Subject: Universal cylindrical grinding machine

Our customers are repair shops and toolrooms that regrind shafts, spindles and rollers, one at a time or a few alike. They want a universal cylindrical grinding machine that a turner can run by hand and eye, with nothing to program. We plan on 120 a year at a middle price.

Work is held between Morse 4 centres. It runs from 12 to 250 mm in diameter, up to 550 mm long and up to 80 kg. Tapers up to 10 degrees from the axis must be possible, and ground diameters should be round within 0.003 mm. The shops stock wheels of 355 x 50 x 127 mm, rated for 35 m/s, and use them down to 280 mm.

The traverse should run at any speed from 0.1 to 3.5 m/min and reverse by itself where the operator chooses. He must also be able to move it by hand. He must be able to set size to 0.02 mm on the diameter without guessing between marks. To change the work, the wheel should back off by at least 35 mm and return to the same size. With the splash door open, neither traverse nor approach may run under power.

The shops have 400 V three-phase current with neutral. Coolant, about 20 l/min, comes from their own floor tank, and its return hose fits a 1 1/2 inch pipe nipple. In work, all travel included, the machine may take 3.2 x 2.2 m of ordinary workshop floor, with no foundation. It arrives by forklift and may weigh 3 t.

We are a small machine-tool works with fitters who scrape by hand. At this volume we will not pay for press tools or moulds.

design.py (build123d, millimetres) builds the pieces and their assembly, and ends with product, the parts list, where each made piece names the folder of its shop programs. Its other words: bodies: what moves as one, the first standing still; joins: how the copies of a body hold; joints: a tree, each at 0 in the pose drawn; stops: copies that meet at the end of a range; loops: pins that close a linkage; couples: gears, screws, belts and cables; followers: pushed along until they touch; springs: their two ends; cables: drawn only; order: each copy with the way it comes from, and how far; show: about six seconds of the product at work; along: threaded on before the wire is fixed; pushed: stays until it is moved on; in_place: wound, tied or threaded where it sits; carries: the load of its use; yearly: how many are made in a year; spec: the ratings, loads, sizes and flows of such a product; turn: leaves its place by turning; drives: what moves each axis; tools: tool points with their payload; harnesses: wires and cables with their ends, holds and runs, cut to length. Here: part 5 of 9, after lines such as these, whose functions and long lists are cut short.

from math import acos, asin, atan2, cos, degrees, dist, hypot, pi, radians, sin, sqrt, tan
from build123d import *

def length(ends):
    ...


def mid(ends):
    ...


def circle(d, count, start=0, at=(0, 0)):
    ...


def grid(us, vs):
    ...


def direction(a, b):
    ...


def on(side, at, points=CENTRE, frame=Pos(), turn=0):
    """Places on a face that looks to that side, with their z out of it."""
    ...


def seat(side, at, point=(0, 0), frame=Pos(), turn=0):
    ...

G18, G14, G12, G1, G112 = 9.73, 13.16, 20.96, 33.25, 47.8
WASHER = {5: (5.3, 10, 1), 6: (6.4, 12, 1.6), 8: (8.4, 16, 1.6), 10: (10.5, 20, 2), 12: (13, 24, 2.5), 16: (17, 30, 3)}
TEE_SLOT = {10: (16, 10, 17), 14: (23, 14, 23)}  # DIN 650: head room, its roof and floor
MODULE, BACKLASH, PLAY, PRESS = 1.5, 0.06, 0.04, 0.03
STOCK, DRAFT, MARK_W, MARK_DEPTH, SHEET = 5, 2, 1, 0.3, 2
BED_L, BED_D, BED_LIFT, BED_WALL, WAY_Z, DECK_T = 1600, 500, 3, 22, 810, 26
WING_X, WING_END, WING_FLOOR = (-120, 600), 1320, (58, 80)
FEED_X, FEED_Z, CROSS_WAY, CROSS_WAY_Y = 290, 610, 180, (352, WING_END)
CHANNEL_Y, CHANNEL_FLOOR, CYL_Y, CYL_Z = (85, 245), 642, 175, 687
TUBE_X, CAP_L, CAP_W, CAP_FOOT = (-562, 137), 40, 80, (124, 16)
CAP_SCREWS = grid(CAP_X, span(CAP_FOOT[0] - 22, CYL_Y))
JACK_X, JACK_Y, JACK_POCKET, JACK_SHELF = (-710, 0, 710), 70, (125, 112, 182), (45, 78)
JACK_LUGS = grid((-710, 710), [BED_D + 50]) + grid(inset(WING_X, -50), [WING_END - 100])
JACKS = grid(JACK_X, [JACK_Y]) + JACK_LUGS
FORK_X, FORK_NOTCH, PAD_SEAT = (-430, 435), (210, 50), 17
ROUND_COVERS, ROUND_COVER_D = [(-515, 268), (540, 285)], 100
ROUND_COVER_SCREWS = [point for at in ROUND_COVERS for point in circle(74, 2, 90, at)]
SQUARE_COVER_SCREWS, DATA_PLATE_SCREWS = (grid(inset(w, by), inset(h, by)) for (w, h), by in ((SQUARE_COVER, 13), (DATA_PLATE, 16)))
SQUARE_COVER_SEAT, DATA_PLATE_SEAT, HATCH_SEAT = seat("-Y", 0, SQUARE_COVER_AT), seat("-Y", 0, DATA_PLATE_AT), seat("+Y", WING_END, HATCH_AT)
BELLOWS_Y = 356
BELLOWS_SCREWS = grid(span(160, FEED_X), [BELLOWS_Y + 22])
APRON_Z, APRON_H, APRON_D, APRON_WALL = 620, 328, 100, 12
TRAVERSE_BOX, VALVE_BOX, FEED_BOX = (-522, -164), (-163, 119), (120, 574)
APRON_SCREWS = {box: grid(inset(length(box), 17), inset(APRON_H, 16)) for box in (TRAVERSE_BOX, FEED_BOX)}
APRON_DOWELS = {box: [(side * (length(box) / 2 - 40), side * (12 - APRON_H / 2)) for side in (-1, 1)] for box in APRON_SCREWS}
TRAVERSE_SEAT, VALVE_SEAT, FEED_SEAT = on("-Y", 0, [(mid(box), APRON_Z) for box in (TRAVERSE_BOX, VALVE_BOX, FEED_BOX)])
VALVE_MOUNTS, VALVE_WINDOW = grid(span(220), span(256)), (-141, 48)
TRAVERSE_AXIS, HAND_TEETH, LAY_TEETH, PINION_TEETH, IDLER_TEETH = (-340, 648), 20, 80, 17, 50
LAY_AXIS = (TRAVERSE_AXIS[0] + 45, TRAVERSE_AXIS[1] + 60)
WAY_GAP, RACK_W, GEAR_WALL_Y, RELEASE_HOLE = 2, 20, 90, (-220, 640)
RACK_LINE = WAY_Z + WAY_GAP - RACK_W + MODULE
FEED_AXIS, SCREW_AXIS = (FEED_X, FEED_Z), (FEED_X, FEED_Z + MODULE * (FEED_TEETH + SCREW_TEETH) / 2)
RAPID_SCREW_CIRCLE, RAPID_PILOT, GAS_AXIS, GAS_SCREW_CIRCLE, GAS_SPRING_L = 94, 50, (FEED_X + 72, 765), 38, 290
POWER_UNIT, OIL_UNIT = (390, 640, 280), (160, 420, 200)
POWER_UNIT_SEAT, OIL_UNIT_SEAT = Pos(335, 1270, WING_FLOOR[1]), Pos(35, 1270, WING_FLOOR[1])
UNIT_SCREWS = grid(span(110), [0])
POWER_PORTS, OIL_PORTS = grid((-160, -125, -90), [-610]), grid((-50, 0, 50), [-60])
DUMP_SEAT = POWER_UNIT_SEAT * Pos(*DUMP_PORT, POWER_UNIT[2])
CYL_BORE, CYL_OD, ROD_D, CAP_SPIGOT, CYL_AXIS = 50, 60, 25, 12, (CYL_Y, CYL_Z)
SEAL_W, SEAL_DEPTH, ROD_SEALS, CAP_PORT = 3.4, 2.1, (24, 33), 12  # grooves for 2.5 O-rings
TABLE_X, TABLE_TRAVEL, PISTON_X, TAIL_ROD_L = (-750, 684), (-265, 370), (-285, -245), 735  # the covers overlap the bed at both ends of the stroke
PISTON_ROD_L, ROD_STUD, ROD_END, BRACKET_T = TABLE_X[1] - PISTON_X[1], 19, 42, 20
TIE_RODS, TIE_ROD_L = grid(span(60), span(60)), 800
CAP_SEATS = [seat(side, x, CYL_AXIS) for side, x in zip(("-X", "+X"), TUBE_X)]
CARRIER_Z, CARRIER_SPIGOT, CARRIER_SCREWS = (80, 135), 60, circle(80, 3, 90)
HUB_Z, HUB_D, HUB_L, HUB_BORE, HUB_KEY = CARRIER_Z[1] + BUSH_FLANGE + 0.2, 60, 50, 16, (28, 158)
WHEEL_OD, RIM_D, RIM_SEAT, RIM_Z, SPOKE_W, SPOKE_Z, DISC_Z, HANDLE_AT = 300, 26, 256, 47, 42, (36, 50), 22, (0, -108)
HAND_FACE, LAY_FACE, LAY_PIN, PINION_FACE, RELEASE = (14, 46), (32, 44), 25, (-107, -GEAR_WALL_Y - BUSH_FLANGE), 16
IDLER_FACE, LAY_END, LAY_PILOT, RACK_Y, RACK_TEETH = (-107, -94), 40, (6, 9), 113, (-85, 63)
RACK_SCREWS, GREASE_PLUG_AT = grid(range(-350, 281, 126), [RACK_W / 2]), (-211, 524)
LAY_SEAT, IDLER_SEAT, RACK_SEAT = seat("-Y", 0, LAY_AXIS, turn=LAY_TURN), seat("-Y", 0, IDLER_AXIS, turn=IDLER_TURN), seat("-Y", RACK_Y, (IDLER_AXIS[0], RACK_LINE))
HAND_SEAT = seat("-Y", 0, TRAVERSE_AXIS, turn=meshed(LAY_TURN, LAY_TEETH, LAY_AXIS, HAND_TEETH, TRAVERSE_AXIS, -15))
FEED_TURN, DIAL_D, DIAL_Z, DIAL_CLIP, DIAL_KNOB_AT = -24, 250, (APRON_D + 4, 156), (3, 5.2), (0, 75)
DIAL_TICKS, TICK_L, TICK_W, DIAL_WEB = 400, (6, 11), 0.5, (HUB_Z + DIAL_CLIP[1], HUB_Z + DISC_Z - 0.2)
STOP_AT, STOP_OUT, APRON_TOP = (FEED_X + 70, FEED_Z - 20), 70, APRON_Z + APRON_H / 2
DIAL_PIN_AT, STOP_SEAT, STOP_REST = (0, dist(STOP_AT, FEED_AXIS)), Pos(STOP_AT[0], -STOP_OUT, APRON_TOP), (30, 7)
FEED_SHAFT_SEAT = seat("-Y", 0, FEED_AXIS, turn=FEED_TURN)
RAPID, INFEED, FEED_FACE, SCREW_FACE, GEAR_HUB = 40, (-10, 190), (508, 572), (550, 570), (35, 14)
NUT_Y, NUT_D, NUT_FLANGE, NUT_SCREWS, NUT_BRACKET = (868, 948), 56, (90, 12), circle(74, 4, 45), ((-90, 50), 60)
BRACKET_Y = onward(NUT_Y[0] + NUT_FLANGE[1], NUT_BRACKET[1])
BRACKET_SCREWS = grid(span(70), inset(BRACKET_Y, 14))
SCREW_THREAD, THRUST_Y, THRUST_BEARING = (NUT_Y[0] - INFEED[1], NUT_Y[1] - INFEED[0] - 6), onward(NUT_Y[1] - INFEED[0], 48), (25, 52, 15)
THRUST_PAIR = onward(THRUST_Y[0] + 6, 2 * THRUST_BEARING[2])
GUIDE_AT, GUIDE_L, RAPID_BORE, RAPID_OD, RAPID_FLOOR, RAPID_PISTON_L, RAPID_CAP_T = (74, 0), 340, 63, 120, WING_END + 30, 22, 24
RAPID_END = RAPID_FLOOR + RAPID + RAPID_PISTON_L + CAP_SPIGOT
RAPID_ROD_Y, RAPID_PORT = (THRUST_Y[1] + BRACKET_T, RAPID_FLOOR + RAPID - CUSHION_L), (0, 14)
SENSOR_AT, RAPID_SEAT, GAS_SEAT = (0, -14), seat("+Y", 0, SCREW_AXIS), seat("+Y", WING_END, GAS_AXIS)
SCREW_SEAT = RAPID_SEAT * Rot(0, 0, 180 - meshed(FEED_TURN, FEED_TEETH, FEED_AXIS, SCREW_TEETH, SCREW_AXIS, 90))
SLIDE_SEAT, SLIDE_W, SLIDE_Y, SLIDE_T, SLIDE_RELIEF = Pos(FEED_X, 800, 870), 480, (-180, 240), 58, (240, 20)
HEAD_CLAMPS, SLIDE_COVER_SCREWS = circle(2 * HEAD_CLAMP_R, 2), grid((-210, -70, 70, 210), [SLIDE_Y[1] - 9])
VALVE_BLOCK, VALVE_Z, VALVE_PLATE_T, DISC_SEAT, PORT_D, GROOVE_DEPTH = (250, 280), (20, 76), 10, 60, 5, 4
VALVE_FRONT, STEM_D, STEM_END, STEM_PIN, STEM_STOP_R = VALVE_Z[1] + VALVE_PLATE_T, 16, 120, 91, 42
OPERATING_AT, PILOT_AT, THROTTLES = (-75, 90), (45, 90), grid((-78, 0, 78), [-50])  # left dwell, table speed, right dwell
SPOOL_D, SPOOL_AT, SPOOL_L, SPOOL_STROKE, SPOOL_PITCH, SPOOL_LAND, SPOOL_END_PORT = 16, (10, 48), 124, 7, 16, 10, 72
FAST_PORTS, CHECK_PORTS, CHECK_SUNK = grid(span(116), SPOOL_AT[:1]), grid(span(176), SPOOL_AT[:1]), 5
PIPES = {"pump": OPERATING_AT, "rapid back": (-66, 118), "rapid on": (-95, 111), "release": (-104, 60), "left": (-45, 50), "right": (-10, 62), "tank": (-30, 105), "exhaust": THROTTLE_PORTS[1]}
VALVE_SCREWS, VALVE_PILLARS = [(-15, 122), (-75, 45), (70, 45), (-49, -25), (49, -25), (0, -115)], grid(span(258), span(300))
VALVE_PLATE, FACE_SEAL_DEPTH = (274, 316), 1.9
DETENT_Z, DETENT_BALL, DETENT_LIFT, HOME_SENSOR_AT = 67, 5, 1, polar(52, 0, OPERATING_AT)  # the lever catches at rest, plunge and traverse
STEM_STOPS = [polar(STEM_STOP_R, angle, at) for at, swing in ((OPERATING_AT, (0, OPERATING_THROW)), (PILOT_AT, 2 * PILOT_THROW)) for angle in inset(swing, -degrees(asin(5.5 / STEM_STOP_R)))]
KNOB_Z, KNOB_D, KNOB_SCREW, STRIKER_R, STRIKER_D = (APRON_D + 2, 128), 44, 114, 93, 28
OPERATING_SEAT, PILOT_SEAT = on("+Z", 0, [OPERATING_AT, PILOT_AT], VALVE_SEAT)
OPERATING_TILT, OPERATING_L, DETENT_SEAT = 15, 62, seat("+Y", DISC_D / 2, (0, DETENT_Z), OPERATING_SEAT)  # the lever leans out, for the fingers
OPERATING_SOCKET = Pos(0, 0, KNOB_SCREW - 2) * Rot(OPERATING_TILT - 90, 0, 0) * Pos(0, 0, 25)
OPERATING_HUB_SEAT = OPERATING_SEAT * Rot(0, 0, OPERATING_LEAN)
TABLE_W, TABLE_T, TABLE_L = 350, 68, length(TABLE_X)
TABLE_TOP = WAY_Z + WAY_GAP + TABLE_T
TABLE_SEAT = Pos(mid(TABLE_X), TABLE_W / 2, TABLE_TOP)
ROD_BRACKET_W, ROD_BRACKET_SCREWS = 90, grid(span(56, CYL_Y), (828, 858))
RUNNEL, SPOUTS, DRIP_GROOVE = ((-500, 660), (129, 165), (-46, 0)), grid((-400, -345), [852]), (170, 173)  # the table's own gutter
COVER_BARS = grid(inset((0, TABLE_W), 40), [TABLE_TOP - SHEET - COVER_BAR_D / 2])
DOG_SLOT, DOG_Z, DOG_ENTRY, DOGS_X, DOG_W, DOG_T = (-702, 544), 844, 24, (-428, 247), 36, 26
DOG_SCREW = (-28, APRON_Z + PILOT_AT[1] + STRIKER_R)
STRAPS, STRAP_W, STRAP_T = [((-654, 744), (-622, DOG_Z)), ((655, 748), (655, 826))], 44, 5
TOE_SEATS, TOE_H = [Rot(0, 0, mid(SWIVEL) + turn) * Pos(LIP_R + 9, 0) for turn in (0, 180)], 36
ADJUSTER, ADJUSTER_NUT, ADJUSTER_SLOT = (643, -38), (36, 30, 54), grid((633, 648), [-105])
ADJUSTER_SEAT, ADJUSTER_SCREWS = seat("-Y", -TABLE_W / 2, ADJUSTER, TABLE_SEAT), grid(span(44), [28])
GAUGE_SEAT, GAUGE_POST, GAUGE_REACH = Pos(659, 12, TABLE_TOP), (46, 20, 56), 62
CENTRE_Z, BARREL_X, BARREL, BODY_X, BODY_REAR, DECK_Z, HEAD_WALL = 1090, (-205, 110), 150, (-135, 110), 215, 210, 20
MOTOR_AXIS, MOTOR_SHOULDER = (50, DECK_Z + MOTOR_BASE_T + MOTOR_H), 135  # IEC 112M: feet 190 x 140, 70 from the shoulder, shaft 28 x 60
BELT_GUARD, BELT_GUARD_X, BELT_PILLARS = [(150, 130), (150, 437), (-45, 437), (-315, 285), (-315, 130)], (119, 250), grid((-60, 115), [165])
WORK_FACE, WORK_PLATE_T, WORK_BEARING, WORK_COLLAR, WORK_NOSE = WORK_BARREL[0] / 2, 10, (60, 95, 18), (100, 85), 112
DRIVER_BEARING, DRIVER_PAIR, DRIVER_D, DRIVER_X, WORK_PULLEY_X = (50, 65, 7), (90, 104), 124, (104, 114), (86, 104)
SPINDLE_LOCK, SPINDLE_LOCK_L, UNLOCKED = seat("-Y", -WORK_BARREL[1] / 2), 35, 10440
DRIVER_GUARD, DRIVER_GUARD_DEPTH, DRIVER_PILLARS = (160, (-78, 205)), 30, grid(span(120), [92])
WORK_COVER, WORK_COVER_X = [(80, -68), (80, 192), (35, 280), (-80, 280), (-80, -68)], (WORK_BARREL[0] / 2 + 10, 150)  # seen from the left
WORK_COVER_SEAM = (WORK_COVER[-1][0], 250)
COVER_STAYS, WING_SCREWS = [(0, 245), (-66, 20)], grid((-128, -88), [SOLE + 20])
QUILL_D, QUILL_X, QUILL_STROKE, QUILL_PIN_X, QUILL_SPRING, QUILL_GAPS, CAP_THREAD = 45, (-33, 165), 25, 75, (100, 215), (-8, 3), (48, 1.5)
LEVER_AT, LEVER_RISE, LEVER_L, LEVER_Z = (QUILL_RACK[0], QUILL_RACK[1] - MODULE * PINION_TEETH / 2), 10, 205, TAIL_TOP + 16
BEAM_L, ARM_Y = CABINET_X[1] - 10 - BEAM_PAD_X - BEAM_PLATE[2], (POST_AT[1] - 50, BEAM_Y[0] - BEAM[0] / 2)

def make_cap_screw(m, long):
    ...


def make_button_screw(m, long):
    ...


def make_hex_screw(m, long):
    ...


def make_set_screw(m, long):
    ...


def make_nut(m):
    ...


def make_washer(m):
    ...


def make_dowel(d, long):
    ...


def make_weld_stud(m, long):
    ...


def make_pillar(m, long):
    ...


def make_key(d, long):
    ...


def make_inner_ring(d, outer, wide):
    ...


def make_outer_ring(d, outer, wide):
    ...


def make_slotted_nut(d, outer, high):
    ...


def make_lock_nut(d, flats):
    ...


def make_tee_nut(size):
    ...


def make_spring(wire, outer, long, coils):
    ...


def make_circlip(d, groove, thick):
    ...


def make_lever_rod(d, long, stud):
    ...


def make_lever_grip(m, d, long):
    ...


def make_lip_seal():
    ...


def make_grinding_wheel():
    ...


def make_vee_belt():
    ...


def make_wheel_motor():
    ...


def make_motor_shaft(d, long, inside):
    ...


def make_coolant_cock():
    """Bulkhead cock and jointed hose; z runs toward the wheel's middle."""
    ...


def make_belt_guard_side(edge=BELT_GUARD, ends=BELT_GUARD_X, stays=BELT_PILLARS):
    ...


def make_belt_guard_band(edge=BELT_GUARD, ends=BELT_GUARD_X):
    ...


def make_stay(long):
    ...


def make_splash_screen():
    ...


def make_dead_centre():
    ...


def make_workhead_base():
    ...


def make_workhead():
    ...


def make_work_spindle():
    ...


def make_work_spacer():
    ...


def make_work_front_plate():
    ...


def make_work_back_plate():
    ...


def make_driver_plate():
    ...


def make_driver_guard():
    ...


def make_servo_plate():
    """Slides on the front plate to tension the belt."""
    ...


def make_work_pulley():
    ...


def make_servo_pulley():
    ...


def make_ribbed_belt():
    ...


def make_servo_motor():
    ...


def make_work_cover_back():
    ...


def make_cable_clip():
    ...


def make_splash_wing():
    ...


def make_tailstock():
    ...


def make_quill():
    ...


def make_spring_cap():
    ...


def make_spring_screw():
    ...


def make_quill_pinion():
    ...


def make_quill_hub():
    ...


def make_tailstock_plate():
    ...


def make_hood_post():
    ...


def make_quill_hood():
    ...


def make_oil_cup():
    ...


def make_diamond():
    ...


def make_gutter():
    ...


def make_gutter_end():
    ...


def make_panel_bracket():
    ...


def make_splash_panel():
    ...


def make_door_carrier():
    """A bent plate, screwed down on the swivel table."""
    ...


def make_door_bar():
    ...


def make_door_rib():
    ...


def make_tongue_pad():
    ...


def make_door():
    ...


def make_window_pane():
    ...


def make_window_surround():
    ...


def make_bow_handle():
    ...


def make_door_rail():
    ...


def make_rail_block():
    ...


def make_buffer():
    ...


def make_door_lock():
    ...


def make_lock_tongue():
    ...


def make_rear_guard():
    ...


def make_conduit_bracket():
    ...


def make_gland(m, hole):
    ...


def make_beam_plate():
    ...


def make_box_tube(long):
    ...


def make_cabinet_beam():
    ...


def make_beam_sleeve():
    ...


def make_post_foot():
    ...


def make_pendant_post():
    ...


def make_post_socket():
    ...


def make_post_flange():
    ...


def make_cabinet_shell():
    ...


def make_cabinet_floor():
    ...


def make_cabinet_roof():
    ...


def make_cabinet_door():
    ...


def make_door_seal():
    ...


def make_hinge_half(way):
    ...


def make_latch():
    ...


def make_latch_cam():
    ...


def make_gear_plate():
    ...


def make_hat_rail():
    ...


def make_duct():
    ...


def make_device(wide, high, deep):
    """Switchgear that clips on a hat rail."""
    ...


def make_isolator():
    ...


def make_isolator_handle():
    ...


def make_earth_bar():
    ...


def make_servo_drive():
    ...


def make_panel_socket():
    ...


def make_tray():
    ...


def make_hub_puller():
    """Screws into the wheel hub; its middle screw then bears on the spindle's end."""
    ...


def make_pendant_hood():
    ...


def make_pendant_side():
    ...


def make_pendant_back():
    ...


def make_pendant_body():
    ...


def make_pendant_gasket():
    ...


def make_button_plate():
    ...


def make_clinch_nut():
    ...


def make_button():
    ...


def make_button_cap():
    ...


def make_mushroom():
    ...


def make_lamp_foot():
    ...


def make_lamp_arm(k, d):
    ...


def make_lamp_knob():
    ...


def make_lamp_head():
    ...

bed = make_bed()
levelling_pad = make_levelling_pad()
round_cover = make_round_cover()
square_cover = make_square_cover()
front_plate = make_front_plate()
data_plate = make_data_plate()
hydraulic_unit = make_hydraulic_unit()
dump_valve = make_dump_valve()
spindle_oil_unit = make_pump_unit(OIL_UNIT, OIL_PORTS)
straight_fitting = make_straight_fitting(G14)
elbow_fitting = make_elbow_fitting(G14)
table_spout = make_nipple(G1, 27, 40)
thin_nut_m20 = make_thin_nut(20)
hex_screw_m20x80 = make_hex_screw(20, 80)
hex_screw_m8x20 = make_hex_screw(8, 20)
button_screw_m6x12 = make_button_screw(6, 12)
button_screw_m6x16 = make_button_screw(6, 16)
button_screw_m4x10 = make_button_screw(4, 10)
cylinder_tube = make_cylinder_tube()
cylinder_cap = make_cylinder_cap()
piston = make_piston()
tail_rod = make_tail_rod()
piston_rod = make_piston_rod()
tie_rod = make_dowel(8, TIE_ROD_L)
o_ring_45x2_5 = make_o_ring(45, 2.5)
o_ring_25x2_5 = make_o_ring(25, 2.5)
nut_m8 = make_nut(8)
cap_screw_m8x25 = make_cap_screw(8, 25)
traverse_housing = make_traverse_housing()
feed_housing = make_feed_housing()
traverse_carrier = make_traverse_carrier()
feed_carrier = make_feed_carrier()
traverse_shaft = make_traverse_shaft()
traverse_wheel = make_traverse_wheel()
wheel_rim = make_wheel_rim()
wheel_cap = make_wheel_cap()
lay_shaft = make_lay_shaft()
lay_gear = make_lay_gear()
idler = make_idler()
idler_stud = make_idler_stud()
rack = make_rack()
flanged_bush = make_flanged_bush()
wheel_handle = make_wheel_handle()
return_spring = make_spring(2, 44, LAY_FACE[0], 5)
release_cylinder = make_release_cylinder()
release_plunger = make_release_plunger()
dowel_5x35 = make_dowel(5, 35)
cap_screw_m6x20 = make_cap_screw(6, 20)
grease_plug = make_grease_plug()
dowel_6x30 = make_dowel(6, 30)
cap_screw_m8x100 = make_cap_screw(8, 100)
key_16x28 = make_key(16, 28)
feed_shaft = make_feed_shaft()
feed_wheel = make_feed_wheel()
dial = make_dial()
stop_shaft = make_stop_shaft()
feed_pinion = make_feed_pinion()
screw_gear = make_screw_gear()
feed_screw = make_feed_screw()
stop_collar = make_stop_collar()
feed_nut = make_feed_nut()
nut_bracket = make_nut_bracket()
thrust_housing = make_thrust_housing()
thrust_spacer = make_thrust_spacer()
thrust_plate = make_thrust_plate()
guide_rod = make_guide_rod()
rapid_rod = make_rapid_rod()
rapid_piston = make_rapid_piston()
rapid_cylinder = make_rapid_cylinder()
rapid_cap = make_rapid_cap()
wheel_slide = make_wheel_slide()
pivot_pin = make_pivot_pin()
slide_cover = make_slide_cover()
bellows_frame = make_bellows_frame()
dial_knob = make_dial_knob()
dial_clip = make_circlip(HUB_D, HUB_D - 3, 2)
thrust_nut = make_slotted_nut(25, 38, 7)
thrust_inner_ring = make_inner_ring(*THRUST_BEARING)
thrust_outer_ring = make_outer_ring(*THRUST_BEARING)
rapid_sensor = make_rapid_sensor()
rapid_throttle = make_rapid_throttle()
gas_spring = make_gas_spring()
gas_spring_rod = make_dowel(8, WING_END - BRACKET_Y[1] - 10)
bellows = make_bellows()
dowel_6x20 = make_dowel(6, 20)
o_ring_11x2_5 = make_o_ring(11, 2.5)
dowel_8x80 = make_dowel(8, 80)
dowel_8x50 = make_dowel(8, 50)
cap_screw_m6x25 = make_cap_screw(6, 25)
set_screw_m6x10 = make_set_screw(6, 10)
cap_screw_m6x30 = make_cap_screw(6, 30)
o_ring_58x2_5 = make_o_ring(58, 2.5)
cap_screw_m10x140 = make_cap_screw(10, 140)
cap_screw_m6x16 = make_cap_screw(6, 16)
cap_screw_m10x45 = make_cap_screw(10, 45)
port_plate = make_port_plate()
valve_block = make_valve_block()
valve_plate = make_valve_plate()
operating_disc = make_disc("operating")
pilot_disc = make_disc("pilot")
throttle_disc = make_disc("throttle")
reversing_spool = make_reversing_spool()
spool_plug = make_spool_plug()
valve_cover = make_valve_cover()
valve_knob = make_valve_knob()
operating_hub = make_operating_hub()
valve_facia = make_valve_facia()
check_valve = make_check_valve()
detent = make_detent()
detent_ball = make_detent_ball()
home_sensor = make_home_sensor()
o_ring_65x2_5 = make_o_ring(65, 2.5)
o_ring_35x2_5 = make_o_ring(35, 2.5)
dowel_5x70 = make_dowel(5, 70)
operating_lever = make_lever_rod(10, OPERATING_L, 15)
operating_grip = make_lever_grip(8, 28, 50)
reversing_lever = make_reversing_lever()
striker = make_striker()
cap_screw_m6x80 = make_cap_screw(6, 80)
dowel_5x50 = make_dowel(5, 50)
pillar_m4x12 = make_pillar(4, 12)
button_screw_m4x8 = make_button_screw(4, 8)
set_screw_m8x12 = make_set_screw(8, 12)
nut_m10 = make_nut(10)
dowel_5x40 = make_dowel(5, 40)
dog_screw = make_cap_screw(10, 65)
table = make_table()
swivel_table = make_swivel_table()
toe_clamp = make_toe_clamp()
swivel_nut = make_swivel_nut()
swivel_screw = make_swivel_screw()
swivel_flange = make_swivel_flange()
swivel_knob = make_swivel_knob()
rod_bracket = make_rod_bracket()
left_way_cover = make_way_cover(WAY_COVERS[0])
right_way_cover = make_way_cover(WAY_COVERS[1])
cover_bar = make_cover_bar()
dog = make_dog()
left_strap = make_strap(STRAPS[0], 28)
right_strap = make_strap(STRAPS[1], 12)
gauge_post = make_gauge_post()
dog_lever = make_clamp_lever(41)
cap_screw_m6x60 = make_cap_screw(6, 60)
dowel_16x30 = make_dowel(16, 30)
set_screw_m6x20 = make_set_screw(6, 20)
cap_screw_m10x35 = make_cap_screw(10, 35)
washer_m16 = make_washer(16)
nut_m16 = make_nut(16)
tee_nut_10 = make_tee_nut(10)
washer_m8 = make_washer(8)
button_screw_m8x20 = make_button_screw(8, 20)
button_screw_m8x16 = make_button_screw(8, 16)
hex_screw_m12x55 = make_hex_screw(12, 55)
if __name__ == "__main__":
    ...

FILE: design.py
    splash_screen = make_splash_screen()
    belt_guard_stay = make_stay(BELT_GUARD_X[1] - 2 * SHEET - BODY_X[1])
    lip_seal = make_lip_seal()
    grinding_wheel = make_grinding_wheel()
    vee_belt = make_vee_belt()
    wheel_motor = make_wheel_motor()
    wheel_motor_shaft = make_motor_shaft(28, 60, MOTOR_SHOULDER + 150)
    coolant_cock = make_coolant_cock()
    cock_nut = make_lock_nut(G12, 27)
    button_screw_m8x60 = make_button_screw(8, 60)
    button_screw_m8x50 = make_button_screw(8, 50)
    hex_screw_m16x50 = make_hex_screw(16, 50)
    hex_screw_m10x30 = make_hex_screw(10, 30)
    key_28x45 = make_key(28, 45)
    washer_m12 = make_washer(12)
    hex_screw_m12x35 = make_hex_screw(12, 35)
    cap_screw_m8x30 = make_cap_screw(8, 30)
    cap_screw_m8x20 = make_cap_screw(8, 20)
    workhead_base = make_workhead_base()
    workhead = make_workhead()
    work_spindle = make_work_spindle()
    work_spacer = make_work_spacer()
    work_front_plate = make_work_front_plate()
    work_back_plate = make_work_back_plate()
    driver_guard = make_driver_guard()
    driver_inner_ring = make_inner_ring(*DRIVER_BEARING)
    driver_outer_ring = make_outer_ring(*DRIVER_BEARING)
    driver_clip = make_circlip(DRIVER_BEARING[0], DRIVER_BEARING[0] - 3, 2)
    pillar_m6x30 = make_pillar(6, DRIVER_GUARD_DEPTH)
    button_screw_m6x10 = make_button_screw(6, 10)
    cap_screw_m8x35 = make_cap_screw(8, SPINDLE_LOCK_L)
    driver_plate = make_driver_plate()
    servo_plate = make_servo_plate()
    work_pulley = make_work_pulley()
    servo_pulley = make_servo_pulley()
    cover_stay = make_stay(length(WORK_COVER_X) - SHEET)
    work_cover_side = make_belt_guard_side(WORK_COVER, WORK_COVER_X, COVER_STAYS)
    work_cover_band = make_belt_guard_band(WORK_COVER[:-1] + [WORK_COVER_SEAM], WORK_COVER_X)
    work_cover_back = make_work_cover_back()
    splash_wing = make_splash_wing()
    tailstock = make_tailstock()
    quill = make_quill()
    spring_cap = make_spring_cap()
    spring_screw = make_spring_screw()
    quill_pinion = make_quill_pinion()
    quill_hub = make_quill_hub()
    quill_lever = make_lever_rod(12, LEVER_L, 14)
    tailstock_plate = make_tailstock_plate()
    quill_hood = make_quill_hood()
    hood_post = make_hood_post()
    work_inner_ring = make_inner_ring(*WORK_BEARING)
    work_outer_ring = make_outer_ring(*WORK_BEARING)
    work_nut = make_slotted_nut(60, 80, 11)
    dead_centre = make_dead_centre()
    ribbed_belt = make_ribbed_belt()
    servo_motor = make_servo_motor()
    servo_shaft = make_motor_shaft(22, 55, 140)
    quill_spring = make_spring(4, 25, length(QUILL_SPRING), 19)
    quill_grip = make_lever_grip(10, 26, 70)
    oil_cup = make_oil_cup()
    diamond = make_diamond()
    tee_nut_14 = make_tee_nut(14)
    dowel_14x24 = make_dowel(14, 24)
    dowel_8x24 = make_dowel(8, 24)
    cap_screw_m8x12 = make_cap_screw(8, 12)
    hex_screw_m12x60 = make_hex_screw(12, 60)
    cable_clip = make_cable_clip()
    button_screw_m5x8 = make_button_screw(5, 8)
    key_22x40 = make_key(22, 40)
    set_screw_m6x8 = make_set_screw(6, 8)
    cap_screw_m10x80 = make_cap_screw(10, 80)
    dowel_6x12 = make_dowel(6, 12)
    gutter = make_gutter()
    gutter_end = make_gutter_end()
    panel_bracket = make_panel_bracket()
    splash_panel = make_splash_panel()
    door_carrier = make_door_carrier()
    door = make_door()
    door_bar = make_door_bar()
    door_rib = make_door_rib()
    tongue_pad = make_tongue_pad()
    rear_guard = make_rear_guard()
    conduit_bracket = make_conduit_bracket()
    window_pane = make_window_pane()
    window_surround = make_window_surround()
    bow_handle = make_bow_handle()
    door_rail = make_door_rail()
    rail_block = make_rail_block()
    buffer = make_buffer()
    door_lock = make_door_lock()
    lock_tongue = make_lock_tongue()
    gland_m50 = make_gland(50, 45.5)
    gland_nut_m50 = make_lock_nut(50, 55)
    gland_m25 = make_gland(25, 12.6)
    gland_nut_m25 = make_lock_nut(25, 30)
    gland_m16 = make_gland(16, 8.2)
    gland_nut_m16 = make_lock_nut(16, 21)
    gland_m12 = make_gland(12, 5.4)
    gland_nut_m12 = make_lock_nut(12, 17)
    hex_screw_m8x16 = make_hex_screw(8, 16)
    button_screw_m6x35 = make_button_screw(6, 35)
    cap_screw_m5x16 = make_cap_screw(5, 16)
    cap_screw_m5x12 = make_cap_screw(5, 12)
    weld_stud_m5x16 = make_weld_stud(5, 16)
    washer_m5 = make_washer(5)
    nut_m5 = make_nut(5)
    nut_m6 = make_nut(6)
    beam_plate = make_beam_plate()
    cabinet_beam = make_cabinet_beam()
    post_arm = make_box_tube(length(ARM_Y))
    post_foot = make_post_foot()
    post_flange = make_post_flange()
    beam_sleeve = make_beam_sleeve()
    pendant_post = make_pendant_post()
    post_socket = make_post_socket()
    cabinet_shell = make_cabinet_shell()
    cabinet_door = make_cabinet_door()
    pendant_back = make_pendant_back()
    cabinet_floor = make_cabinet_floor()
    cabinet_roof = make_cabinet_roof()
    tray = make_tray()
    pendant_body = make_pendant_body()
    pendant_side = make_pendant_side()
    pendant_hood = make_pendant_hood()
    button_plate = make_button_plate()
    gear_plate = make_gear_plate()
    pendant_gasket = make_pendant_gasket()
    hub_puller = make_hub_puller()
    door_seal = make_door_seal()
    hinge_knuckle = make_hinge_half(-1)
    hinge_socket = make_hinge_half(1)
    latch = make_latch()
    latch_cam = make_latch_cam()
    latch_nut = make_lock_nut(22, 27)
    hat_rail = make_hat_rail()
    duct = make_duct()
    isolator = make_isolator()
    isolator_handle = make_isolator_handle()
    master_contactor = make_device(45, 86, 100)
    wheel_starter = make_device(45, 170, 110)
    pump_starter = make_device(45, 170, 110)
    drive_starter = make_device(45, 170, 110)
    terminals_piece = make_device(170, 60, 66)
    socket_breaker = make_device(36, 86, 76)
    supply_breaker = make_device(36, 86, 76)
    lamp_supply = make_device(40, 90, 100)
    control_supply = make_device(40, 90, 115)
    stop_relay = make_device(23, 100, 115)
    guard_relay = make_device(23, 100, 115)
    earth_bar = make_earth_bar()
    servo_drive = make_servo_drive()
    service_socket = make_panel_socket()
    coolant_socket = make_panel_socket()
    clinch_nut = make_clinch_nut()
    button_nut = make_lock_nut(30, 35)
    reset_button = make_button()
    reset_button_cap = make_button_cap()
    speed_knob = make_button()
    speed_knob_cap = make_button_cap()
    work_selector = make_button()
    work_selector_cap = make_button_cap()
    stop_button = make_button()
    stop_button_cap = make_mushroom()
    blue_button = make_button()
    blue_button_cap = make_button_cap()
    red_button = make_button()
    red_button_cap = make_button_cap()
    lamp_foot = make_lamp_foot()
    lamp_arm = make_lamp_arm(0, 30)
    lamp_forearm = make_lamp_arm(1, 22)
    lamp_head = make_lamp_head()
    lamp_knob = make_lamp_knob()
    hex_screw_m12x30 = make_hex_screw(12, 30)
    lock_washer = make_washer(6)
    weld_stud_m8x35 = make_weld_stud(8, 35)
    weld_stud_m6x16 = make_weld_stud(6, 16)
    hex_screw_m8x100 = make_hex_screw(8, 100)
    hex_screw_m6x12 = make_hex_screw(6, 12)
    assembly = Compound(children=[
        Pos() * bed,  # Bed-1
        *[place * levelling_pad for place in on("+Z", 0, JACKS[:3])],  # Levelling pad
        *[place * levelling_pad for place in on("+Z", 0, JACK_LUGS)],  # Levelling pad
        *[place * thin_nut_m20 for place in on("+Z", JACK_SHELF[1], JACKS[:3])],  # Thin nut M20
        *[place * thin_nut_m20 for place in on("+Z", JACK_SHELF[1], JACK_LUGS)],  # Thin nut M20
        *[place * hex_screw_m20x80 for place in on("+Z", PAD_SEAT + 80, JACKS[:3])],  # Hex screw M20x80
        *[place * hex_screw_m20x80 for place in on("+Z", PAD_SEAT + 80, JACK_LUGS)],  # Hex screw M20x80
        POWER_UNIT_SEAT * hydraulic_unit,  # Hydraulic unit-1
        DUMP_SEAT * dump_valve,  # Dump valve-1
        *[place * straight_fitting for place in on("+Z", POWER_UNIT[2], POWER_PORTS, POWER_UNIT_SEAT)],  # Straight fitting
        *[place * hex_screw_m8x20 for place in on("+Z", 4, UNIT_SCREWS, POWER_UNIT_SEAT)],  # Hex screw M8x20
        OIL_UNIT_SEAT * spindle_oil_unit,  # Spindle oil unit-1
        *[place * straight_fitting for place in on("+Z", OIL_UNIT[2], OIL_PORTS, OIL_UNIT_SEAT)],  # Straight fitting
        *[place * hex_screw_m8x20 for place in on("+Z", 4, UNIT_SCREWS, OIL_UNIT_SEAT)],  # Hex screw M8x20
        *[place * round_cover for place in on("-Y", 0, ROUND_COVERS)],  # Round cover
        *[place * button_screw_m6x12 for place in on("-Y", -3, ROUND_COVER_SCREWS)],  # Button screw M6x12
        SQUARE_COVER_SEAT * square_cover,  # Square cover-1
        *[place * button_screw_m6x16 for place in on("+Z", 5, SQUARE_COVER_SCREWS, SQUARE_COVER_SEAT)],  # Button screw M6x16
        DATA_PLATE_SEAT * front_plate,  # Front plate-1
        DATA_PLATE_SEAT * Pos(0, 0, SHEET) * data_plate,  # Data plate-1
        *[place * button_screw_m4x10 for place in on("+Z", SHEET + 1, DATA_PLATE_SCREWS, DATA_PLATE_SEAT)],  # Button screw M4x10
        seat("+X", mid(TUBE_X), CYL_AXIS) * cylinder_tube,  # Cylinder tube-1
        seat("+X", PISTON_X[0], CYL_AXIS) * piston,  # Piston-1
        seat("+X", mid(PISTON_X), CYL_AXIS) * o_ring_45x2_5,  # O-ring 45x2.5-1
        CAP_SEATS[0] * cylinder_cap,  # Cylinder cap-1
        CAP_SEATS[0] * Pos(0, 0, -CAP_SPIGOT / 2) * o_ring_45x2_5,  # O-ring 45x2.5-2
        CAP_SEATS[0] * Pos(0, 0, ROD_SEALS[0]) * o_ring_25x2_5,  # O-ring 25x2.5-1
        CAP_SEATS[0] * Pos(0, 0, ROD_SEALS[1]) * o_ring_25x2_5,  # O-ring 25x2.5-2
        seat("+Y", CAP_W / 2, (0, CAP_PORT), CAP_SEATS[0], -90) * elbow_fitting,  # Elbow fitting-1
        CAP_SEATS[1] * cylinder_cap,  # Cylinder cap-2
        CAP_SEATS[1] * Pos(0, 0, -CAP_SPIGOT / 2) * o_ring_45x2_5,  # O-ring 45x2.5-3
        CAP_SEATS[1] * Pos(0, 0, ROD_SEALS[0]) * o_ring_25x2_5,  # O-ring 25x2.5-3
        CAP_SEATS[1] * Pos(0, 0, ROD_SEALS[1]) * o_ring_25x2_5,  # O-ring 25x2.5-4
        seat("+Y", CAP_W / 2, (0, CAP_PORT), CAP_SEATS[1], -90) * elbow_fitting,  # Elbow fitting-2
        *[place * tie_rod for place in on("+Z", -(TIE_ROD_L + length(TUBE_X)) / 2, TIE_RODS, CAP_SEATS[1])],  # Tie rod
        *[place * nut_m8 for place in on("+Z", CAP_L, TIE_RODS, CAP_SEATS[0])],  # Nut M8
        *[place * nut_m8 for place in on("+Z", CAP_L, TIE_RODS, CAP_SEATS[1])],  # Nut M8
        *[place * cap_screw_m8x25 for place in on("+Z", CYL_Z - CAP_W / 2 + CAP_FOOT[1], CAP_SCREWS)],  # Cap screw M8x25
        seat("-X", PISTON_X[0], CYL_AXIS) * tail_rod,  # Tail rod-1
        seat("+X", PISTON_X[1], CYL_AXIS) * piston_rod,  # Piston rod-1
        LAY_SEAT * flanged_bush,  # Flanged bush-1
        seat("+Y", GEAR_WALL_Y, LAY_AXIS) * flanged_bush,  # Flanged bush-2
        LAY_SEAT * lay_shaft,  # Lay shaft-1
        IDLER_SEAT * idler,  # Idler-1
        IDLER_SEAT * idler_stud,  # Idler stud-1
        LAY_SEAT * return_spring,  # Return spring-1
        LAY_SEAT * lay_gear,  # Lay gear-1
        seat("+X", -17.5, (0, LAY_PIN), LAY_SEAT) * dowel_5x35,  # Dowel 5x35-1
        TRAVERSE_SEAT * traverse_housing,  # Traverse housing-1
        seat("-Y", 0, TRAVERSE_AXIS) * traverse_carrier,  # Traverse carrier-1
        *[place * cap_screw_m6x20 for place in on("-Z", APRON_D - APRON_WALL, CARRIER_SCREWS, seat("-Y", 0, TRAVERSE_AXIS))],  # Cap screw M6x20
        seat("+Z", CARRIER_Z[1], frame=HAND_SEAT) * flanged_bush,  # Flanged bush-3
        seat("-Z", CARRIER_Z[0], frame=HAND_SEAT) * flanged_bush,  # Flanged bush-4
        HAND_SEAT * traverse_shaft,  # Traverse shaft-1
        seat("-Y", 0, LAY_AXIS) * release_cylinder,  # Release cylinder-1
        seat("-Y", -LAY_END, LAY_AXIS) * release_plunger,  # Release plunger-1
        seat("-Y", -APRON_D, GREASE_PLUG_AT) * grease_plug,  # Grease plug-1
        *[place * dowel_6x30 for place in on("+Z", -14, APRON_DOWELS[TRAVERSE_BOX], TRAVERSE_SEAT)],  # Dowel 6x30
        *[place * cap_screw_m8x100 for place in on("+Z", APRON_D - 9, APRON_SCREWS[TRAVERSE_BOX], TRAVERSE_SEAT)],  # Cap screw M8x100
        HAND_SEAT * Pos(0, 0, HUB_KEY[1]) * key_16x28,  # Key 16x28-1
        HAND_SEAT * Pos(0, 0, HUB_Z) * traverse_wheel,  # Traverse wheel-1
        HAND_SEAT * Pos(0, 0, HUB_Z + RIM_Z) * wheel_rim,  # Wheel rim-1
        HAND_SEAT * Pos(*HANDLE_AT, HUB_Z + SPOKE_Z[1]) * wheel_handle,  # Wheel handle-1
        HAND_SEAT * Pos(0, 0, HUB_Z + HUB_L) * wheel_cap,  # Wheel cap-1
        *[place * flanged_bush for place in on("+Y", BED_D, [FEED_AXIS, SCREW_AXIS])],  # Flanged bush
        FEED_SEAT * feed_housing,  # Feed housing-1
        seat("-Y", 0, FEED_AXIS) * feed_carrier,  # Feed carrier-1
        *[place * cap_screw_m6x20 for place in on("-Z", APRON_D - APRON_WALL, CARRIER_SCREWS, seat("-Y", 0, FEED_AXIS))],  # Cap screw M6x20
        seat("+Z", CARRIER_Z[1], frame=FEED_SHAFT_SEAT) * flanged_bush,  # Flanged bush-7
        seat("-Z", CARRIER_Z[0], frame=FEED_SHAFT_SEAT) * flanged_bush,  # Flanged bush-8
        STOP_SEAT * Pos(*STOP_REST, -10) * dowel_6x20,  # Dowel 6x20-1
        STOP_SEAT * stop_shaft,  # Stop shaft-1
        STOP_SEAT * Pos(0, 0, -APRON_WALL / 2) * o_ring_11x2_5,  # O-ring 11x2.5-1
        seat("+X", -22, (0, 7), STOP_SEAT) * dowel_8x80,  # Dowel 8x80-1
        seat("+X", -8, (0, STOP_AT[1] - APRON_TOP), STOP_SEAT) * dowel_8x50,  # Dowel 8x50-1
        *[place * dowel_6x30 for place in on("+Z", -14, APRON_DOWELS[FEED_BOX], FEED_SEAT)],  # Dowel 6x30
        *[place * cap_screw_m8x100 for place in on("+Z", APRON_D - 9, APRON_SCREWS[FEED_BOX], FEED_SEAT)],  # Cap screw M8x100
        FEED_SHAFT_SEAT * feed_shaft,  # Feed shaft-1
        FEED_SHAFT_SEAT * Rot(180, 0, 0) * feed_pinion,  # Feed pinion-1
        seat("+Y", -17.5, (0, -FEED_FACE[1] - GEAR_HUB[1] / 2), FEED_SHAFT_SEAT) * dowel_5x35,  # Dowel 5x35-2
        FEED_SHAFT_SEAT * Pos(0, 0, HUB_KEY[1]) * key_16x28,  # Key 16x28-2
        FEED_SHAFT_SEAT * Pos(0, 0, HUB_Z) * feed_wheel,  # Feed wheel-1
        FEED_SHAFT_SEAT * Pos(0, 0, HUB_Z + RIM_Z) * wheel_rim,  # Wheel rim-2
        FEED_SHAFT_SEAT * Pos(*HANDLE_AT, HUB_Z + SPOKE_Z[1]) * wheel_handle,  # Wheel handle-2
        FEED_SHAFT_SEAT * Rot(0, 0, 90) * dial,  # Dial-1
        FEED_SHAFT_SEAT * Rot(0, 0, 90) * Pos(*DIAL_PIN_AT, DIAL_Z[0]) * dowel_8x50,  # Dowel 8x50-2
        FEED_SHAFT_SEAT * Pos(0, 0, DIAL_WEB[0] - 2) * dial_clip,  # Dial clip-1
        FEED_SHAFT_SEAT * Pos(*DIAL_KNOB_AT, DIAL_WEB[1]) * dial_knob,  # Dial knob-1
        FEED_SHAFT_SEAT * Pos(0, 0, HUB_Z + HUB_L) * wheel_cap,  # Wheel cap-2
        SCREW_SEAT * feed_screw,  # Feed screw-1
        RAPID_SEAT * feed_nut,  # Feed nut-1
        RAPID_SEAT * nut_bracket,  # Nut bracket-1

        *[place * cap_screw_m6x25 for place in on("-Z", NUT_Y[0], NUT_SCREWS, RAPID_SEAT)],  # Cap screw M6x25
        SCREW_SEAT * Pos(0, 0, SCREW_THREAD[0]) * stop_collar,  # Stop collar-1
        seat("+X", 24, (0, SCREW_THREAD[0] - 8), SCREW_SEAT) * set_screw_m6x10,  # Set screw M6x10-1
        SCREW_SEAT * screw_gear,  # Screw gear-1
        seat("+Y", -17.5, (0, SCREW_FACE[1] + GEAR_HUB[1] / 2), SCREW_SEAT) * dowel_5x35,  # Dowel 5x35-3
        RAPID_SEAT * thrust_housing,  # Thrust housing-1
        RAPID_SEAT * Pos(0, 0, THRUST_PAIR[0]) * thrust_inner_ring,  # Thrust inner ring-1
        RAPID_SEAT * Pos(0, 0, THRUST_PAIR[0]) * thrust_outer_ring,  # Thrust outer ring-1
        RAPID_SEAT * Pos(0, 0, mid(THRUST_PAIR)) * thrust_inner_ring,  # Thrust inner ring-2
        RAPID_SEAT * Pos(0, 0, mid(THRUST_PAIR)) * thrust_outer_ring,  # Thrust outer ring-2
        RAPID_SEAT * Pos(0, 0, THRUST_PAIR[1]) * thrust_nut,  # Thrust nut-1
        RAPID_SEAT * thrust_spacer,  # Thrust spacer-1
        RAPID_SEAT * thrust_plate,  # Thrust plate-1
        *[place * cap_screw_m6x30 for place in on("+Z", RAPID_ROD_Y[0], NUT_SCREWS, RAPID_SEAT)],  # Cap screw M6x30
        RAPID_SEAT * Pos(*GUIDE_AT, RAPID_ROD_Y[0]) * guide_rod,  # Guide rod-1
        RAPID_SEAT * rapid_rod,  # Rapid rod-1
        RAPID_SEAT * rapid_cylinder,  # Rapid cylinder-1
        RAPID_SEAT * Pos(0, 0, WING_END + 2) * o_ring_25x2_5,  # O-ring 25x2.5-5
        seat("+Y", RAPID_OD / 2, (0, RAPID_FLOOR - CAP_PORT), RAPID_SEAT) * rapid_throttle,  # Rapid throttle-1
        RAPID_SEAT * Pos(0, 0, RAPID_FLOOR + RAPID) * rapid_piston,  # Rapid piston-1
        RAPID_SEAT * Pos(0, 0, RAPID_FLOOR + RAPID + RAPID_PISTON_L / 2) * o_ring_58x2_5,  # O-ring 58x2.5-1
        RAPID_SEAT * Pos(0, 0, RAPID_END) * rapid_cap,  # Rapid cap-1
        RAPID_SEAT * Pos(0, 0, RAPID_END - CAP_SPIGOT / 2) * o_ring_58x2_5,  # O-ring 58x2.5-2
        RAPID_SEAT * Pos(*RAPID_PORT, RAPID_END + RAPID_CAP_T) * straight_fitting,  # Straight fitting-7
        RAPID_SEAT * Pos(*SENSOR_AT, RAPID_END + RAPID_CAP_T) * rapid_sensor,  # Rapid sensor-1
        *[place * cap_screw_m10x140 for place in on("+Z", RAPID_END + RAPID_CAP_T, circle(RAPID_SCREW_CIRCLE, 4, 45), RAPID_SEAT)],  # Cap screw M10x140
        GAS_SEAT * gas_spring,  # Gas spring-1
        seat("+Y", BRACKET_Y[1] - 10, GAS_AXIS) * gas_spring_rod,  # Gas spring rod-1
        *[place * cap_screw_m6x16 for place in on("+Z", 5, circle(GAS_SCREW_CIRCLE, 2), GAS_SEAT)],  # Cap screw M6x16
        SLIDE_SEAT * wheel_slide,  # Wheel slide-1
        *[place * cap_screw_m10x45 for place in on("+Z", SLIDE_SEAT.position.Z - 11, BRACKET_SCREWS, Pos(FEED_X, 0))],  # Cap screw M10x45
        SLIDE_SEAT * pivot_pin,  # Pivot pin-1
        SLIDE_SEAT * slide_cover,  # Slide cover-1
        *[place * button_screw_m6x12 for place in on("+Z", SHEET, SLIDE_COVER_SCREWS, SLIDE_SEAT)],  # Button screw M6x12
        Pos(FEED_X, BELLOWS_Y, WAY_Z) * bellows_frame,  # Bellows frame-1
        *[place * button_screw_m6x12 for place in on("+Z", WAY_Z + SHEET, BELLOWS_SCREWS)],  # Button screw M6x12
        Pos(FEED_X, BELLOWS_Y + SHEET, WAY_Z) * bellows,  # Bellows-1
        VALVE_SEAT * valve_block,  # Valve block-1
        seat("+X", 0, SPOOL_AT, VALVE_SEAT) * reversing_spool,  # Reversing spool-1
        seat("-X", -VALVE_BLOCK[0] / 2, SPOOL_AT, VALVE_SEAT) * spool_plug,  # Spool plug-1
        seat("+X", VALVE_BLOCK[0] / 2, SPOOL_AT, VALVE_SEAT) * spool_plug,  # Spool plug-2
        OPERATING_SEAT * operating_disc,  # Operating disc-1
        OPERATING_SEAT * Pos(0, 0, VALVE_Z[1] + VALVE_PLATE_T / 2) * o_ring_11x2_5,  # O-ring 11x2.5-2
        PILOT_SEAT * pilot_disc,  # Pilot disc-1
        PILOT_SEAT * Pos(0, 0, VALVE_Z[1] + VALVE_PLATE_T / 2) * o_ring_11x2_5,  # O-ring 11x2.5-3
        VALVE_SEAT * Pos(THROTTLES[0]) * throttle_disc,  # Throttle disc-1
        VALVE_SEAT * Pos(THROTTLES[0]) * Pos(0, 0, VALVE_Z[1] + VALVE_PLATE_T / 2) * o_ring_11x2_5,  # O-ring 11x2.5-4
        VALVE_SEAT * Pos(THROTTLES[1]) * throttle_disc,  # Throttle disc-2
        VALVE_SEAT * Pos(THROTTLES[1]) * Pos(0, 0, VALVE_Z[1] + VALVE_PLATE_T / 2) * o_ring_11x2_5,  # O-ring 11x2.5-5
        VALVE_SEAT * Pos(THROTTLES[2]) * throttle_disc,  # Throttle disc-3
        VALVE_SEAT * Pos(THROTTLES[2]) * Pos(0, 0, VALVE_Z[1] + VALVE_PLATE_T / 2) * o_ring_11x2_5,  # O-ring 11x2.5-6
        *[place * o_ring_65x2_5 for place in on("+Z", VALVE_Z[1] - FACE_SEAL_DEPTH / 2, [OPERATING_AT, PILOT_AT], VALVE_SEAT)],  # O-ring 65x2.5
        *[place * o_ring_35x2_5 for place in on("+Z", VALVE_Z[1] - FACE_SEAL_DEPTH / 2, THROTTLES, VALVE_SEAT)],  # O-ring 35x2.5
        *[place * check_valve for place in on("-Z", VALVE_Z[0] + CHECK_SUNK, CHECK_PORTS, VALVE_SEAT)],  # Check valve
        DETENT_SEAT * detent,  # Detent-1
        DETENT_SEAT * Pos(0, 0, (DETENT_BALL - PLAY) / 2 - DETENT_LIFT) * detent_ball,  # Detent ball-1
        VALVE_SEAT * Pos(0, 0, VALVE_Z[1]) * valve_plate,  # Valve plate-1
        VALVE_SEAT * Pos(*HOME_SENSOR_AT, STEM_PIN - 3.3) * home_sensor,  # Home sensor-1
        VALVE_SEAT * port_plate,  # Port plate-1
        *[place * cap_screw_m6x80 for place in on("+Z", VALVE_FRONT, VALVE_SCREWS, VALVE_SEAT)],  # Cap screw M6x80
        *[place * straight_fitting for place in on("-Z", 0, PIPES.values(), VALVE_SEAT)],  # Straight fitting
        seat("+X", -13, (0, STEM_PIN), OPERATING_SEAT) * dowel_5x70,  # Dowel 5x70-1
        seat("+X", -6, (0, STEM_PIN), PILOT_SEAT) * dowel_5x50,  # Dowel 5x50-1
        *[place * dowel_6x20 for place in on("+Z", VALVE_Z[1], STEM_STOPS, VALVE_SEAT)],  # Dowel 6x20
        *[place * pillar_m4x12 for place in on("+Z", VALVE_FRONT, VALVE_PILLARS, VALVE_SEAT)],  # Pillar M4x12
        *[place * cap_screw_m8x100 for place in on("+Z", VALVE_FRONT, VALVE_MOUNTS, VALVE_SEAT)],  # Cap screw M8x100
        VALVE_SEAT * valve_cover,  # Valve cover-1
        VALVE_SEAT * Pos(0, 0, APRON_D) * valve_facia,  # Valve facia-1
        *[place * button_screw_m4x8 for place in on("+Z", APRON_D + 1, VALVE_PILLARS, VALVE_SEAT)],  # Button screw M4x8
        *[place * valve_knob for place in on("+Z", 0, THROTTLES, VALVE_SEAT, 180)],  # Valve knob
        *[place * set_screw_m8x12 for place in on("-Y", THROTTLES[0][1] - (STEM_D - PLAY) / 2 - 12, [(u, KNOB_SCREW) for u, _ in THROTTLES], VALVE_SEAT)],  # Set screw M8x12
        OPERATING_HUB_SEAT * operating_hub,  # Operating hub-1
        seat("+X", -20, (0, KNOB_SCREW), OPERATING_HUB_SEAT) * dowel_5x40,  # Dowel 5x40-1
        OPERATING_HUB_SEAT * OPERATING_SOCKET * operating_lever,  # Operating lever-1
        OPERATING_HUB_SEAT * OPERATING_SOCKET * Pos(0, 0, OPERATING_L) * operating_grip,  # Operating grip-1
        PILOT_SEAT * Pos(0, 0, KNOB_Z[0]) * reversing_lever,  # Reversing lever-1
        PILOT_SEAT * Pos(0, STRIKER_R) * striker,  # Striker-1
        PILOT_SEAT * Pos(0, STRIKER_R, KNOB_Z[0] + 10) * nut_m10,  # Nut M10-1
        seat("+X", -20, (0, KNOB_Z[0] + 5), PILOT_SEAT) * dowel_5x40,  # Dowel 5x40-2
        TABLE_SEAT * table,  # Table-1
        *[place * table_spout for place in on("+Y", TABLE_W, SPOUTS)],  # Table spout
        RACK_SEAT * rack,  # Rack-1
        *[place * cap_screw_m6x60 for place in on("+Y", TABLE_TOP - RACK_LINE - 16, RACK_SCREWS, RACK_SEAT)],  # Cap screw M6x60
        TABLE_SEAT * pivot_pin,  # Pivot pin-2
        TABLE_SEAT * Pos(ADJUSTER[0], ADJUSTER_SLOT[0][1]) * swivel_nut,  # Swivel nut-1
        TABLE_SEAT * Pos(ADJUSTER[0], ADJUSTER_SLOT[0][1], -20) * dowel_16x30,  # Dowel 16x30-1
        ADJUSTER_SEAT * swivel_screw,  # Swivel screw-1
        ADJUSTER_SEAT * swivel_flange,  # Swivel flange-1
        *[place * button_screw_m6x16 for place in on("+Z", 6, ADJUSTER_SCREWS, ADJUSTER_SEAT)],  # Button screw M6x16
        ADJUSTER_SEAT * swivel_knob,  # Swivel knob-1
        seat("+X", 26, (0, 18), ADJUSTER_SEAT) * set_screw_m6x20,  # Set screw M6x20-1
        seat("+X", TABLE_X[1]) * rod_bracket,  # Rod bracket-1
        *[place * cap_screw_m10x35 for place in on("+X", TABLE_X[1] + BRACKET_T, ROD_BRACKET_SCREWS)],  # Cap screw M10x35
        TABLE_SEAT * Pos(-TABLE_L / 2, 0) * Rot(0, 180, 0) * left_way_cover,  # Left way cover-1
        TABLE_SEAT * Pos(TABLE_L / 2, 0) * Rot(180, 0, 0) * right_way_cover,  # Right way cover-1
        *[place * cover_bar for place in on("-X", TABLE_X[0] - SHEET, COVER_BARS)],  # Cover bar
        *[place * cover_bar for place in on("+X", TABLE_X[1] + SHEET, COVER_BARS)],  # Cover bar
        *[place * washer_m16 for place in on("+X", TABLE_X[1] + BRACKET_T, [CYL_AXIS])],  # Washer M16
        *[place * nut_m16 for place in on("+X", TABLE_X[1] + BRACKET_T + WASHER[16][2], [CYL_AXIS])],  # Nut M16
        seat("-Y", TEE_SLOT[10][1], (DOGS_X[0], DOG_Z)) * tee_nut_10,  # Tee nut 10-1
        seat("-Y", TEE_SLOT[10][1], (DOGS_X[1], DOG_Z)) * tee_nut_10,  # Tee nut 10-2
        seat("-Y", TEE_SLOT[10][1], (STRAPS[0][1][0], DOG_Z)) * tee_nut_10,  # Tee nut 10-3
        *[place * dog for place in on("+Z", DOG_Z, grid(DOGS_X, [0]))],  # Dog
        seat("-Y", -DOG_T, (DOGS_X[0], DOG_Z), turn=150) * dog_lever,  # Dog lever-1
        seat("-X", DOGS_X[0] - DOG_W / 2, DOG_SCREW) * nut_m10,  # Nut M10-2
        seat("-X", DOGS_X[0] - 42, DOG_SCREW) * dog_screw,  # Dog screw-1
        seat("-Y", -DOG_T, (DOGS_X[1], DOG_Z), turn=20) * dog_lever,  # Dog lever-2
        seat("+X", DOGS_X[1] + DOG_W / 2, DOG_SCREW) * nut_m10,  # Nut M10-3
        seat("+X", DOGS_X[1] + 42, DOG_SCREW) * dog_screw,  # Dog screw-2
        seat("-Y", 0, STRAPS[0][0], turn=direction(*STRAPS[0])) * left_strap,  # Left strap-1
        *[place * washer_m8 for place in on("-Y", -STRAP_T, STRAPS[0][:1])],  # Washer M8
        *[place * button_screw_m8x20 for place in on("-Y", -STRAP_T - WASHER[8][2], STRAPS[0][:1])],  # Button screw M8x20
        seat("-Y", -STRAP_T, STRAPS[0][1]) * button_screw_m8x16,  # Button screw M8x16-1
        seat("-Y", 0, STRAPS[1][0], turn=direction(*STRAPS[1])) * right_strap,  # Right strap-1
        *[place * washer_m8 for place in on("-Y", -STRAP_T, STRAPS[1][:1])],  # Washer M8
        *[place * button_screw_m8x20 for place in on("-Y", -STRAP_T - WASHER[8][2], STRAPS[1][:1])],  # Button screw M8x20
        seat("-Y", -STRAP_T, STRAPS[1][1]) * button_screw_m8x16,  # Button screw M8x16-2
        TABLE_SEAT * swivel_table,  # Swivel table-1
        *[place * toe_clamp for place in [TABLE_SEAT * toe for toe in TOE_SEATS]],  # Toe clamp
        *[place * hex_screw_m12x55 for place in [TABLE_SEAT * toe * Pos(0, 0, TOE_H) for toe in TOE_SEATS]],  # Hex screw M12x55
        GAUGE_SEAT * gauge_post,  # Gauge post-1
